**Product:** a 3 mL cryogenic vial with a screw cap, single-use, that stands on its own base.

**Who needs it and why**
- Biobanks and cell laboratories freeze, store and ship liquid samples in it.
- Staff wear gloves and often have only one hand free.
- Contamination is their main worry. Expose as little of the closure to the sample as possible.

**Use**
- Marks readable to 0.1 mL, from 1 to 3 mL.
- At least 0.8 mL free above the top mark, for ice and for mixing in cryoprotectant.
- An 8 mm pipette must reach the sample.
- Opens or closes in at most 1.5 turns and seals at 0.15 N m or less.
- Stands unsupported on a level bench.
- A locking rack will be tooled to suit the vial. It must hold the vial against turning while one hand works the cap.
- Cap and base survive 0.3 N m in both directions.

**Must fit**
- Rack and box holes of 12.7 mm and up. Caps fit side by side at 14.2 mm pitch.
- Our colour insert, sold separately: a disc 10 mm across and 4 mm high, pressed into the top of the cap.
- A customer label 25 mm round the body by 40 mm high, clear of the marks.

**Limits**
- Closed height at most 80 mm.
- Empty mass at most 4 g, for freight.

**Environment**
- Storage in nitrogen vapour at −196 °C, never in the liquid.
- Autoclave at 121 °C with the cap loosened.
- Outside wiped with 70% ethanol or bleach.
- No leak at the 95 kPa pressure difference required for transport.
- Supplied sterile, in bags.

**Business**
- 3,000,000 a year.
- Factory cost at most €0.06 each, before sterilising.

The designer's answer:

## What the box grid leaves for the sample

The 12.7 mm hole limits the body and the 14.2 mm pitch limits the cap. I take 12.4 mm for the body at its widest and 13.5 mm for the cap. From the axis outwards, the closure then stacks up as:

- bore radius 4.75 mm
- neck wall 0.6 mm
- thread 0.5 mm
- play 0.1 mm
- cap wall 0.8 mm

The total is 6.75 mm, half the cap.

A wide bore keeps the vial short and gives the pipette room. An 8 mm bore would need 3,800 / 50.3 = 76 mm of length for 3.8 mL, and with bottom and closure it would pass the 80 mm limit. I use 9.5 mm at the mouth and 9.1 mm above a hemispherical bottom, which leaves no corner for residue.

Water grows 9% on freezing, so 3 mL needs 0.27 mL. The tube holds 4.1 mL to the brim, which leaves 1.1 mL.

The other loads are:

- **Pressure on the cap:** 0.095 MPa × 87 mm² (out to the rim's 10.5 mm edge) = 8 N.
- **Forced cap:** 0.3 N m on thread and base, twice the highest closing torque.

## Keeping the closure out of the sample

| Choice | Taken | Alternative | Why it loses |
|---|---|---|---|
| Thread | outside the neck | inside the mouth | allows a slimmer cap, but puts about 6 mm of thread in the path of pipette and sample |
| Seal | soft washer on the rim | PP plug in the bore | saves a piece, but 0.1 mm of scatter on each diameter can use up a 0.2 mm interference |
| Starts | two, pitch 2.1 mm | one, same pitch | the same engagement takes about 2.5 turns |
| Base | moulded with the tube | separate pressed-on foot | another piece and another joint, against the €0.06 |
| Scale | moulded in | printed | adds treating, printing and curing, against the €0.06 |

## A seal that closes before the cap lands

The tube's rim is 0.5 mm wide with rounded edges. It presses 0.25 mm into a washer 1.2 mm thick, a squeeze of 21%. With a 4.2 mm lead this takes the last 21 degrees of turning.

The washer sits on a short spigot under the cap's cross wall. Its free bore of 8.7 mm stretches over 8.9 mm, and a 9.3 mm barb keeps it on the cap when the vial opens. The barb also enters the 9.5 mm mouth and centres the rim. Outside the washer, an 11.4 mm seat leaves room to bulge; the free washer fills 76% of that ring.

The washer is the stop. At the set position the cap's mouth is still 0.4 mm above the shoulder. Suppose neck and cap are each 0.1 mm off and the washer is 0.2 mm thin. Then 0.65 − 0.4 = 0.25 mm of squeeze is still available before the cap lands.

## A quick thread that stays shut

Neck crests are 11.7 mm across and cap crests 10.9 mm, so the ridges overlap by 0.4 mm a side. The lead angle is atan(4.2 / (π × 11.3)) = 6.7°, well under PP's friction angle of about 14°, so the cap does not back off at rest. Whether it stays tight through freezing and shipping is to be tested.

At 0.3 N m, ignoring friction at the washer, the thread pull is at most 300 / (5.65 × tan 21°) ≈ 140 N. The two ridges share about 30 mm² of flank, which gives under 5 MPa.

The cap has 40 fine flutes in four groups. They are only 0.1 to 0.15 mm deep, because 0.6 mm of wall must remain over the thread. Grip in wet gloves isn't shown: if trials at 0.15 N m slip, the flutes must be cut deeper round the recess, where the wall is 1.6 mm.

## Feet that hold against the cap's torque

A skirt carries the round bottom 0.95 mm clear of the bench. Two notches, 4 mm wide and 3.6 mm high, divide it into two feet with three upright fins each. Rack ribs can enter the notches or stand between the fins.

If only two ribs in the notches carry 0.3 N m, each flank takes 300 / 4.3 / 2 = 35 N. On about 3 mm² that is 12 MPa, under half of PP's yield stress. The fins share the load in a fully ribbed rack.

## Marks without ink

The 21 ticks are 0.08 mm deep, and their heights are worked out from the volume of the round bottom and tapered bore. They lie about 1.5 mm apart, with longer ones at half and whole millilitres. They take up no more than 62° of the body, so the rest is free for the label.

## Materials and tools for three million

| Piece | Material | Process | What it asks of the shape |
|---|---|---|---|
| Tube | medical PP | injection moulding: seamless cavity, long core, two slides at the neck | body, skirt and fins narrow towards the feet; 0.2° draft in the bore; ticks shallow enough to strip; no parting line across the rim |
| Cap | medical PP | injection moulding on an unscrewing core | barb and seat strip with under 5% stretch; a middle pin draws back first so the spigot can flex; flutes run out at the top |
| Washer | silicone, 50 Shore A | pressed and cured in a ring groove, tumbled cold | plain rectangular section, with the parting line kept off both sealing faces |

PP stands the autoclave, ethanol and bleach. Polycarbonate would be clearer, but the same 3.5 cm³ at 1.2 g/cm³ weighs 4.2 g, over the limit. Using one resin for tube and cap also lets them shrink alike in the cold. The grade must tolerate gamma sterilising.

No bought parts go into the vial. The colour insert is a separate sale; its recess is 10 mm across at the top and 4.8 mm deep.

## From mould to bag

1. Trim the tube's gate flush at the middle of the bottom, reached through the notches. Deflash the washer.
2. With the cap mouth up, push the washer over the barb onto the cross wall.
3. Hold the tube by its feet and screw the cap on to a set torque.
4. Leak-test samples, then bag and sterilise.

## Check against the brief

| Target | Verdict |
|---|---|
| Marks to 0.1 mL | ticks provided; reading and accuracy to be tested |
| 0.8 mL free | met, 1.1 mL |
| 8 mm pipette | met, narrowest straight bore 9.1 mm |
| 1.5 turns | met, about 1.25 |
| Seals at 0.15 N m | to be tested; estimate 0.12 N m |
| Stands on a bench | met on a level one, tips only at 7° |
| Little of the closure exposed to the sample | thread kept outside; the cross wall, spigot and a narrow band of the washer remain exposed |
| Locking rack holds against turning | notches and fins provided; to be tested with the rack |
| 0.3 N m on cap and base | stresses worked above; to be tested |
| 12.7 mm hole | met, 12.4 mm |
| 14.2 mm pitch | met, cap 13.5 mm |
| Colour insert | fits, recess 10 × 4.8 mm; grip to be tested |
| Label 25 × 40 mm | met, about 30 × 50 mm free |
| Height 80 mm | met, 71 mm |
| Mass 4 g | met, 3.2 g |
| −196 °C, 121 °C, wiping, sterilising | to be tested |
| 95 kPa | to be tested; estimated washer preload 17 N against 8 N |
| €0.06 | not costed; one-piece tube, moulded marks and push-on washer serve it, but resin, machine time, washer, assembly and tools must be priced before release |

**Weak spots still open**

- **Tipping:** the support edge is 4.8 mm from the axis and the centre of mass about 39 mm up, so the closed, empty vial tips at 7°. It should be worked in a rack. The buyer must say whether 7° is enough on the bench; more needs a wider skirt.
- **Cold seal:** silicone hardens long before −196 °C and there is no second seal. The cap must be tightened warm, and the vial must stay out of liquid nitrogen. If it leaks when tested cold, the cap needs a second seal.
- **Soft stop:** a badly forced cap can reach the shoulder, with the washer squeezed 54%. If the washer doesn't reseal after that, the shoulder gap must shrink, and with it the scatter allowed in neck, cap and washer.
- **Plain scale:** the ticks have no ink or numbers, and there is no writing patch. Identification relies on the label. We have to ask the buyer whether bare ticks will do, or numbers must be moulded in.
- **Rack:** nothing latches the vial against lifting. If it rises during one-handed opening, the rack must get a hold-down.

design.py (build123d, millimetres) builds the pieces and their assembly, and ends with product, the parts list, where each made piece names the folder of its shop programs. Its other words: bodies: what moves as one, the first standing still; joins: how the copies of a body hold; joints: a tree, each at 0 in the pose drawn; holds_by: the pair that keeps a setting, or hand, or load; stops: copies that meet at the end of a range; order: each copy with the way it comes from, and how far; show: about six seconds of the product at work; comes_out: pulls right out; tube: a soft hose that may be pinched shut; yearly: how many are made in a year; spec: the ratings, loads, sizes and flows of such a product; lead: screwed in along its way.

FILE: design.py
"""Skirted cryogenic vial, 3 mL: a tube, a screw cap and a silicone washer."""
from math import pi, radians, tan

from build123d import *


HEIGHT = 71
FRONT = -90  # the direction of -y, in degrees round the axis
DRAFT = 0.5
SLOPE = tan(radians(DRAFT))
CORNER_R = 0.2

# Thread of neck and cap: of no standard; coarse, trapezoidal and right-handed
THREAD_D = 11.7
THREAD_DEPTH = 0.5  # leaves 0.6 of wall in the neck; formed in the cap by a core that unscrews
THREAD_PLAY = 0.2  # on the diameter, for 0.1 of scatter in each piece
PITCH = 2.1
STARTS = 2
TURNS = 1.25  # from free to sealed
NECK_CREST_W, CAP_CREST_W = 1, 0.5
FLANK = tan(radians(25))  # as steep as the neck's slides release
RIDGE_Z = 0.5  # where the cap's ridge passes +x, above its mouth
RIDGE_TURNS = 2.25  # before the ends are chamfered
LEAD = STARTS * PITCH
NECK_D = THREAD_D - 2 * THREAD_DEPTH
CAP_BORE = THREAD_D + THREAD_PLAY
OVERLAP = THREAD_DEPTH - THREAD_PLAY / 2
RIDGE_RISE = (NECK_CREST_W + CAP_CREST_W) / 2 + FLANK * OVERLAP  # the neck's ridge bears on top of the cap's

# Seal: the washer is stretched on a short spigot, behind a barb, and has room to bulge outward
MOUTH_D = 9.5  # of the tube
LEAD_IN = 0.5  # length of the tapers on the neck's tip and the spigot's nose
BARB_D = MOUTH_D - THREAD_PLAY  # enters the mouth freely and centres the rim on the washer
BARB = 0.2
SPIGOT_D = BARB_D - 2 * BARB
SPIGOT_BORE = 7.6
SEAT_D = 11.4  # near enough to the thread's crests for the core's tip to strip past them
WASHER_T = 1.2
WASHER_OD = NECK_D  # free size
WASHER_ID = SPIGOT_D - 0.2  # free size
SQUEEZE = 0.25  # by the tube's rim

# Cap, from its mouth up
CAP_H = 13.5
CAP_D = 13.5  # standard cryovial, so that caps clear each other in a 9 x 9 box
CAP_TOP_D = 13.2
CAP_EDGE_R = 0.4
RING_D = 11.7
RING_TOP_D = 11.5
RING_H = 0.8
RECESS_D = 10  # for a colour insert, which is sold separately
RECESS_DEPTH = 4.8
CROSS_WALL = 1
MOUTH_H = 0.4  # plain; the thread's chamfered start above it leads the neck in
SEAT_H = 1.4  # of the washer's seat; its edge clears the neck's thread until the cap lands
RUN_OUT = 0.1  # between thread and washer
FLUTE_GROUPS = 4
FLUTES = 10
FLUTE_STEP = 6.5
FLUTE_R = 0.25
FLUTE_DEPTH, FLUTE_TOP_DEPTH = 0.1, 0.15  # shallow over the thread, where 0.6 of wall stays
FLUTE_Z = 1
FLUTE_TURN = FRONT + 5
FLOOR_Z = CAP_H - RECESS_DEPTH
SEAT_Z = FLOOR_Z - CROSS_WALL
BARB_Z = SEAT_Z - WASHER_T
CAP_Z = HEIGHT - CAP_H
WASHER_Z = CAP_Z + BARB_Z

# Tube
BODY_D = 12.4  # standard cryovial, for rack and box holes of 12.7 to 13.8
BODY_LOW_D = 11.7
SHOULDER_GAP = 0.4
TIP_H = 0.6  # plain, under the rim
RIM_D = 10.5  # over the middle of the washer
RIM_R = 0.15
BOWL_R = 4.55  # the round bottom, inside
BOWL_Z = 6.7  # its centre
BOWL_WALL = 1.2
BOTTOM_Z = BOWL_Z - BOWL_R - BOWL_WALL
TUBE_H = WASHER_Z + SQUEEZE
SHOULDER_Z = CAP_Z - SHOULDER_GAP
BORE_SLOPE = (MOUTH_D / 2 - BOWL_R) / (TUBE_H - BOWL_Z)  # 0.2 degrees, for a polished round core

# Base for a locking rack; standing free, the closed vial tips at 7 degrees
# A skirt notched into two feet with three fins each
BASE_H = 7.2
BASE_D = 11.5
SKIRT_D = 10.4
SKIRT_WALL = 0.8
NOTCH_W = 4
NOTCH_H = 3.6
NOTCH_TURN = FRONT + 37
FINS = 3
FIN_STEP = 45
FIN_W = 1
FIN_L = 1.2
FIN_R = 0.3
FIN_D = 11.6

# Graduation; arcs in degrees round the tube
TICK_TENTHS = range(10, 31)  # 1.0 to 3.0 mL
TICK_END = FRONT - 7
TICK_ARC, HALF_ARC, WHOLE_ARC = 46, 54, 62
TICK_R = 0.2
TICK_DEPTH = 0.08


def level(ml):
    """Height at which the round bottom and the tapered bore hold so many millilitres."""
    in_bore = 1000 * ml - 2 / 3 * pi * BOWL_R**3
    return BOWL_Z + ((BOWL_R**3 + 3 * BORE_SLOPE * in_bore / pi) ** (1 / 3) - BOWL_R) / BORE_SLOPE


def body_radius(z):
    return (BODY_LOW_D + (BODY_D - BODY_LOW_D) * (z - BASE_H) / (SHOULDER_Z - BASE_H)) / 2


def cap_radius(z):
    return (CAP_D + (CAP_TOP_D - CAP_D) * z / (CAP_H - RING_H)) / 2


def corners(section, *points):
    return [section.vertices().sort_by_distance(point)[0] for point in points]


def thread(wall_r, way, crest_w, z, low, high):
    """Ridges on a wall, outward (way 1) or inward (-1), that pass +x at z and run out at low and high."""
    lap = 0.1  # into the wall
    foot_r, crest_r = wall_r - way * lap, wall_r + way * THREAD_DEPTH
    foot_w = crest_w + 2 * FLANK * (THREAD_DEPTH + lap)
    with BuildPart(mode=Mode.PRIVATE) as ridge:
        with BuildLine():
            Helix(LEAD, RIDGE_TURNS * LEAD, wall_r)
        with BuildSketch(Plane.XZ):
            Polygon((foot_r, -foot_w / 2), (crest_r, -crest_w / 2), (crest_r, crest_w / 2), (foot_r, foot_w / 2), align=None)
        sweep(is_frenet=True)
    with BuildPart(mode=Mode.PRIVATE) as ridges:
        with Locations((0, 0, z - PITCH)), PolarLocations(0, STARTS):
            add(ridge.part)
        # Both ends are chamfered at 45 degrees
        with BuildSketch(Plane.XZ):
            Polygon((wall_r - way, low - 1), (wall_r + way, low + 1), (wall_r + way, high - 1), (wall_r - way, high + 1), align=None)
        revolve(axis=Axis.Z, mode=Mode.INTERSECT)
    return ridges.part


def bore():
    """The room inside the tube."""
    with BuildPart(mode=Mode.PRIVATE) as room:
        with BuildSketch(Plane.XZ):
            with BuildLine():
                bowl = CenterArc((0, BOWL_Z), BOWL_R, -90, 90)
                Polyline(bowl @ 1, (MOUTH_D / 2, TUBE_H), (0, TUBE_H), bowl @ 0)
            make_face()
        revolve(axis=Axis.Z)
    return room.part


def make_tube():
    foot_r = SKIRT_D / 2 - SLOPE * NOTCH_H
    hollow_r = foot_r - SKIRT_WALL
    with BuildPart() as tube:
        # Skirt, body and neck
        with BuildSketch(Plane.XZ) as outside:
            Polygon((0, 0), (foot_r, 0), (SKIRT_D / 2, NOTCH_H), (BASE_D / 2, BASE_H), (BODY_LOW_D / 2, BASE_H),
                    (BODY_D / 2, SHOULDER_Z), (NECK_D / 2, SHOULDER_Z), (NECK_D / 2, TUBE_H - LEAD_IN), (RIM_D / 2, TUBE_H),
                    (0, TUBE_H), align=None)
            fillet(corners(outside, (NECK_D / 2, SHOULDER_Z)), CORNER_R)
        revolve(axis=Axis.Z)
        # Hollow of the skirt, round the bottom
        with BuildSketch(Plane.XZ) as hollow:
            Polygon((0, 0), (hollow_r, 0), (hollow_r - SLOPE * BOWL_Z, BOWL_Z), (0, BOWL_Z), align=None)
            with Locations((0, BOWL_Z)):
                Circle(BOWL_R + BOWL_WALL, mode=Mode.SUBTRACT)
            fillet(hollow.vertices().sort_by(Axis.Y)[-1], CORNER_R)
        revolve(axis=Axis.Z, mode=Mode.SUBTRACT)
        # Notches, which leave the bottom whole
        with BuildPart(mode=Mode.SUBTRACT):
            with BuildSketch():
                Rectangle(BODY_D, NOTCH_W, rotation=NOTCH_TURN)
            extrude(amount=NOTCH_H, taper=2 * DRAFT)
            with Locations((0, 0, BOWL_Z)):
                Sphere(BOWL_R + BOWL_WALL, mode=Mode.SUBTRACT)
        # Fins
        with BuildSketch(Plane.XY.offset(BASE_H)):
            for foot in (NOTCH_TURN - 90, NOTCH_TURN + 90):
                with PolarLocations((FIN_D - FIN_L) / 2, FINS, foot - FIN_STEP, FINS * FIN_STEP):
                    RectangleRounded(FIN_L, FIN_W, FIN_R)
        extrude(amount=-BASE_H, taper=DRAFT)
        # Bore, and the rim that seals, round on both edges
        add(bore(), mode=Mode.SUBTRACT)
        fillet(tube.faces().sort_by(Axis.Z)[-1].edges(), RIM_R)
        # Ticks, longer at each half and whole millilitre
        for tenth in TICK_TENTHS:
            z = level(tenth / 10)
            arc = TICK_ARC if tenth % 5 else HALF_ARC if tenth % 10 else WHOLE_ARC
            with BuildSketch(Plane.XZ.rotated((0, 0, TICK_END - arc))):
                with Locations((body_radius(z) - TICK_DEPTH + TICK_R, z)):
                    Circle(TICK_R)
            revolve(axis=Axis.Z, revolution_arc=arc, mode=Mode.SUBTRACT)
        add(thread(NECK_D / 2, 1, NECK_CREST_W, CAP_Z + RIDGE_Z + RIDGE_RISE, CAP_Z, TUBE_H - TIP_H))
    return tube.part


def make_cap(ridges=True):
    """Without ridges, the thread is left plain at its major diameter."""
    top_z = CAP_H - RING_H
    floor_r = RECESS_D / 2 - 2 * SLOPE * RECESS_DEPTH
    step_z = SEAT_Z - SEAT_H
    nose_z = BARB_Z - 2 * BARB - LEAD_IN
    with BuildPart() as cap:
        with BuildSketch(Plane.XZ) as section:
            # Skirt, top ring, recess and cross wall
            Polygon((CAP_BORE / 2, 0), (CAP_D / 2, 0), (CAP_TOP_D / 2, top_z), (RING_D / 2, top_z), (RING_TOP_D / 2, CAP_H),
                    (RECESS_D / 2, CAP_H), (floor_r, FLOOR_Z), (0, FLOOR_Z), (0, SEAT_Z), (SEAT_D / 2, SEAT_Z),
                    (SEAT_D / 2, step_z), (CAP_BORE / 2, step_z - (CAP_BORE - SEAT_D) / 2), align=None)
            # Spigot and barb
            Polygon((SPIGOT_BORE / 2, SEAT_Z), (SPIGOT_BORE / 2, nose_z), (SPIGOT_D / 2, nose_z), (BARB_D / 2, nose_z + LEAD_IN),
                    (BARB_D / 2, BARB_Z - BARB), (SPIGOT_D / 2, BARB_Z), (SPIGOT_D / 2, SEAT_Z), align=None)
            fillet(corners(section, (CAP_TOP_D / 2, top_z), (RING_TOP_D / 2, CAP_H), (floor_r, FLOOR_Z)), CAP_EDGE_R)
            fillet(corners(section, (RING_D / 2, top_z), (SEAT_D / 2, SEAT_Z), (SPIGOT_D / 2, SEAT_Z), (SPIGOT_BORE / 2, SEAT_Z)), CORNER_R)
        revolve(axis=Axis.Z)
        # Round grip flutes, which deepen upward and run out at the top
        low_r, top_r = cap_radius(FLUTE_Z) - FLUTE_DEPTH, CAP_TOP_D / 2 - FLUTE_TOP_DEPTH
        with BuildPart(mode=Mode.PRIVATE) as flute:
            with BuildSketch(Plane.XY.offset(FLUTE_Z)):
                with Locations((low_r + FLUTE_R, 0)):
                    Circle(FLUTE_R)
            extrude(amount=top_z, dir=(top_r - low_r, 0, top_z - FLUTE_Z))
        first = FLUTE_TURN - (FLUTES - 1) * FLUTE_STEP / 2
        with PolarLocations(0, FLUTE_GROUPS, first), PolarLocations(0, FLUTES, 0, FLUTES * FLUTE_STEP):
            add(flute.part, mode=Mode.SUBTRACT)
        # The ridges run on into the seat's wall, so that the core can unscrew
        if ridges:
            add(thread(CAP_BORE / 2, -1, CAP_CREST_W, RIDGE_Z, MOUTH_H, BARB_Z - RUN_OUT))
    return cap.part


def make_washer():
    with BuildPart() as washer:
        with BuildSketch():
            Circle(WASHER_OD / 2)
            Circle(WASHER_ID / 2, mode=Mode.SUBTRACT)
        extrude(amount=WASHER_T)
    return washer.part


if __name__ == "__main__":
    assembly = Compound(children=[
        Location((0, 0, 0)) * make_tube(),  # Tube-1
        Location((0, 0, CAP_Z)) * make_cap(),  # Cap-1
        Location((0, 0, WASHER_Z)) * make_washer(),  # Washer-1
    ])

OPEN = 360 * TURNS
SEATED = 360 * SQUEEZE / LEAD  # the washer bears over these last degrees
ON_CAP = {"joint": "cap", "grip": "Cap-1", "at": [CAP_D / 2, 0, CAP_Z + CAP_H / 2], "hold": "Tube-1",
          "by": [["Washer-1", "Tube-1"], ["Cap-1", "Tube-1"]], "source": "worked"}
ON_TUBE = {"grip": "Tube-1", "at": [BODY_D / 2, 0, level(3)], "by": ["weight"], "source": "worked"}
WEIGHT = 0.03  # N, empty
TEST_BAR = 0.95  # leak test for transport

product = {
    "name": "Skirted cryogenic vial, 3 mL",
    "yearly": 3000000,
    "pieces": {
        "Tube": {"folder": "tube", "material": "PP medical", "finish": "clear"},
        "Cap": {"folder": "cap", "material": "PP medical", "finish": "clear"},
        "Washer": {"folder": "washer", "material": "silicone", "finish": "white rubber"},  # 50 Shore A
    },
    "bodies": {"tube": ["Tube-1"], "cap": ["Cap-1", "Washer-1"]},
    "joins": [["Washer-1", "Cap-1", "press"]],
    "joints": [{"name": "cap", "type": "screw", "on": "tube", "moves": "cap", "at": [0, 0, TUBE_H], "axis": [0, 0, 1],
                "pitch": LEAD, "range": [0, OPEN], "comes_out": True, "holds_by": ["Washer-1", "Tube-1"]}],
    # A soft stop: 100 to 150 N mm squeeze the washer by 20 to 28%, and only a forced cap lands on the shoulder
    "stops": [{"joint": "cap", "at": 0, "between": ["Washer-1", "Tube-1"]}],
    "order": [
        {"put": ["Tube-1"]},
        {"group": "cap", "steps": [{"put": ["Cap-1"]}, {"put": ["Washer-1"], "from": [0, 0, -1], "travel": 10}]},
        {"put": ["@cap"], "from": [0, 0, 1], "travel": 10, "lead": LEAD, "at": [0, 0, TUBE_H]},
    ],
    "show": [{"move": {"cap": OPEN}, "seconds": 3}, {"move": {"cap": 0}, "seconds": 3}],
    "spec": {
        "size": [CAP_D, CAP_D, HEIGHT], "grams": 3.2,
        "mates": [["Tube-1", "cryovial"]],
        "wetted": ["Tube-1", "Cap-1", "Washer-1"],
        "meets": ["water", "ethanol", "bleach", "autoclave"],
        # Stored in nitrogen vapour, never in the liquid; autoclaved with the cap loosened
        "range_c": [-196, 121], "bar": TEST_BAR,
        # The torque is what cap and base must bear, twice the highest closing torque
        "loads": [{"in": "Tube-1", "bar": TEST_BAR}, {"joint": "cap", "newton_metres": 0.3}],
        "flows": [{"of": "air", "bar": TEST_BAR, "in": [0, 0, level(3)], "out": [THREAD_D / 2, 0, CAP_Z - SHOULDER_GAP / 2],
                   "open": {"cap": OPEN}, "shut": {"cap": 0}}],
        "acts": [
            {"act": "lift", "mate": "bench", "from": 0, "to": 50, "curve": [[0, WEIGHT], [50, WEIGHT]], **ON_TUBE},
            # A plain hole; in a locking rack a light twist also drops the feet between the ribs
            {"act": "tube into hole", "mate": "cryovial hole", "from": 20, "to": 0, "curve": [[20, -WEIGHT], [0, -WEIGHT]], **ON_TUBE},
            # Ends where the thread is free; lifting the cap away then takes only its weight
            {"act": "screw cap open", "from": 0, "to": OPEN, "curve": [[0, 0], [2, 90], [SEATED, 3], [OPEN, 2]], **ON_CAP},
            {"act": "screw cap close", "from": OPEN, "to": 0, "curve": [[OPEN, 2], [SEATED, 3], [0, 120]], **ON_CAP},
            {"act": "tube from hole", "mate": "cryovial hole", "from": 0, "to": 20, "curve": [[0, WEIGHT], [20, WEIGHT]], **ON_TUBE},
        ],
    },
}
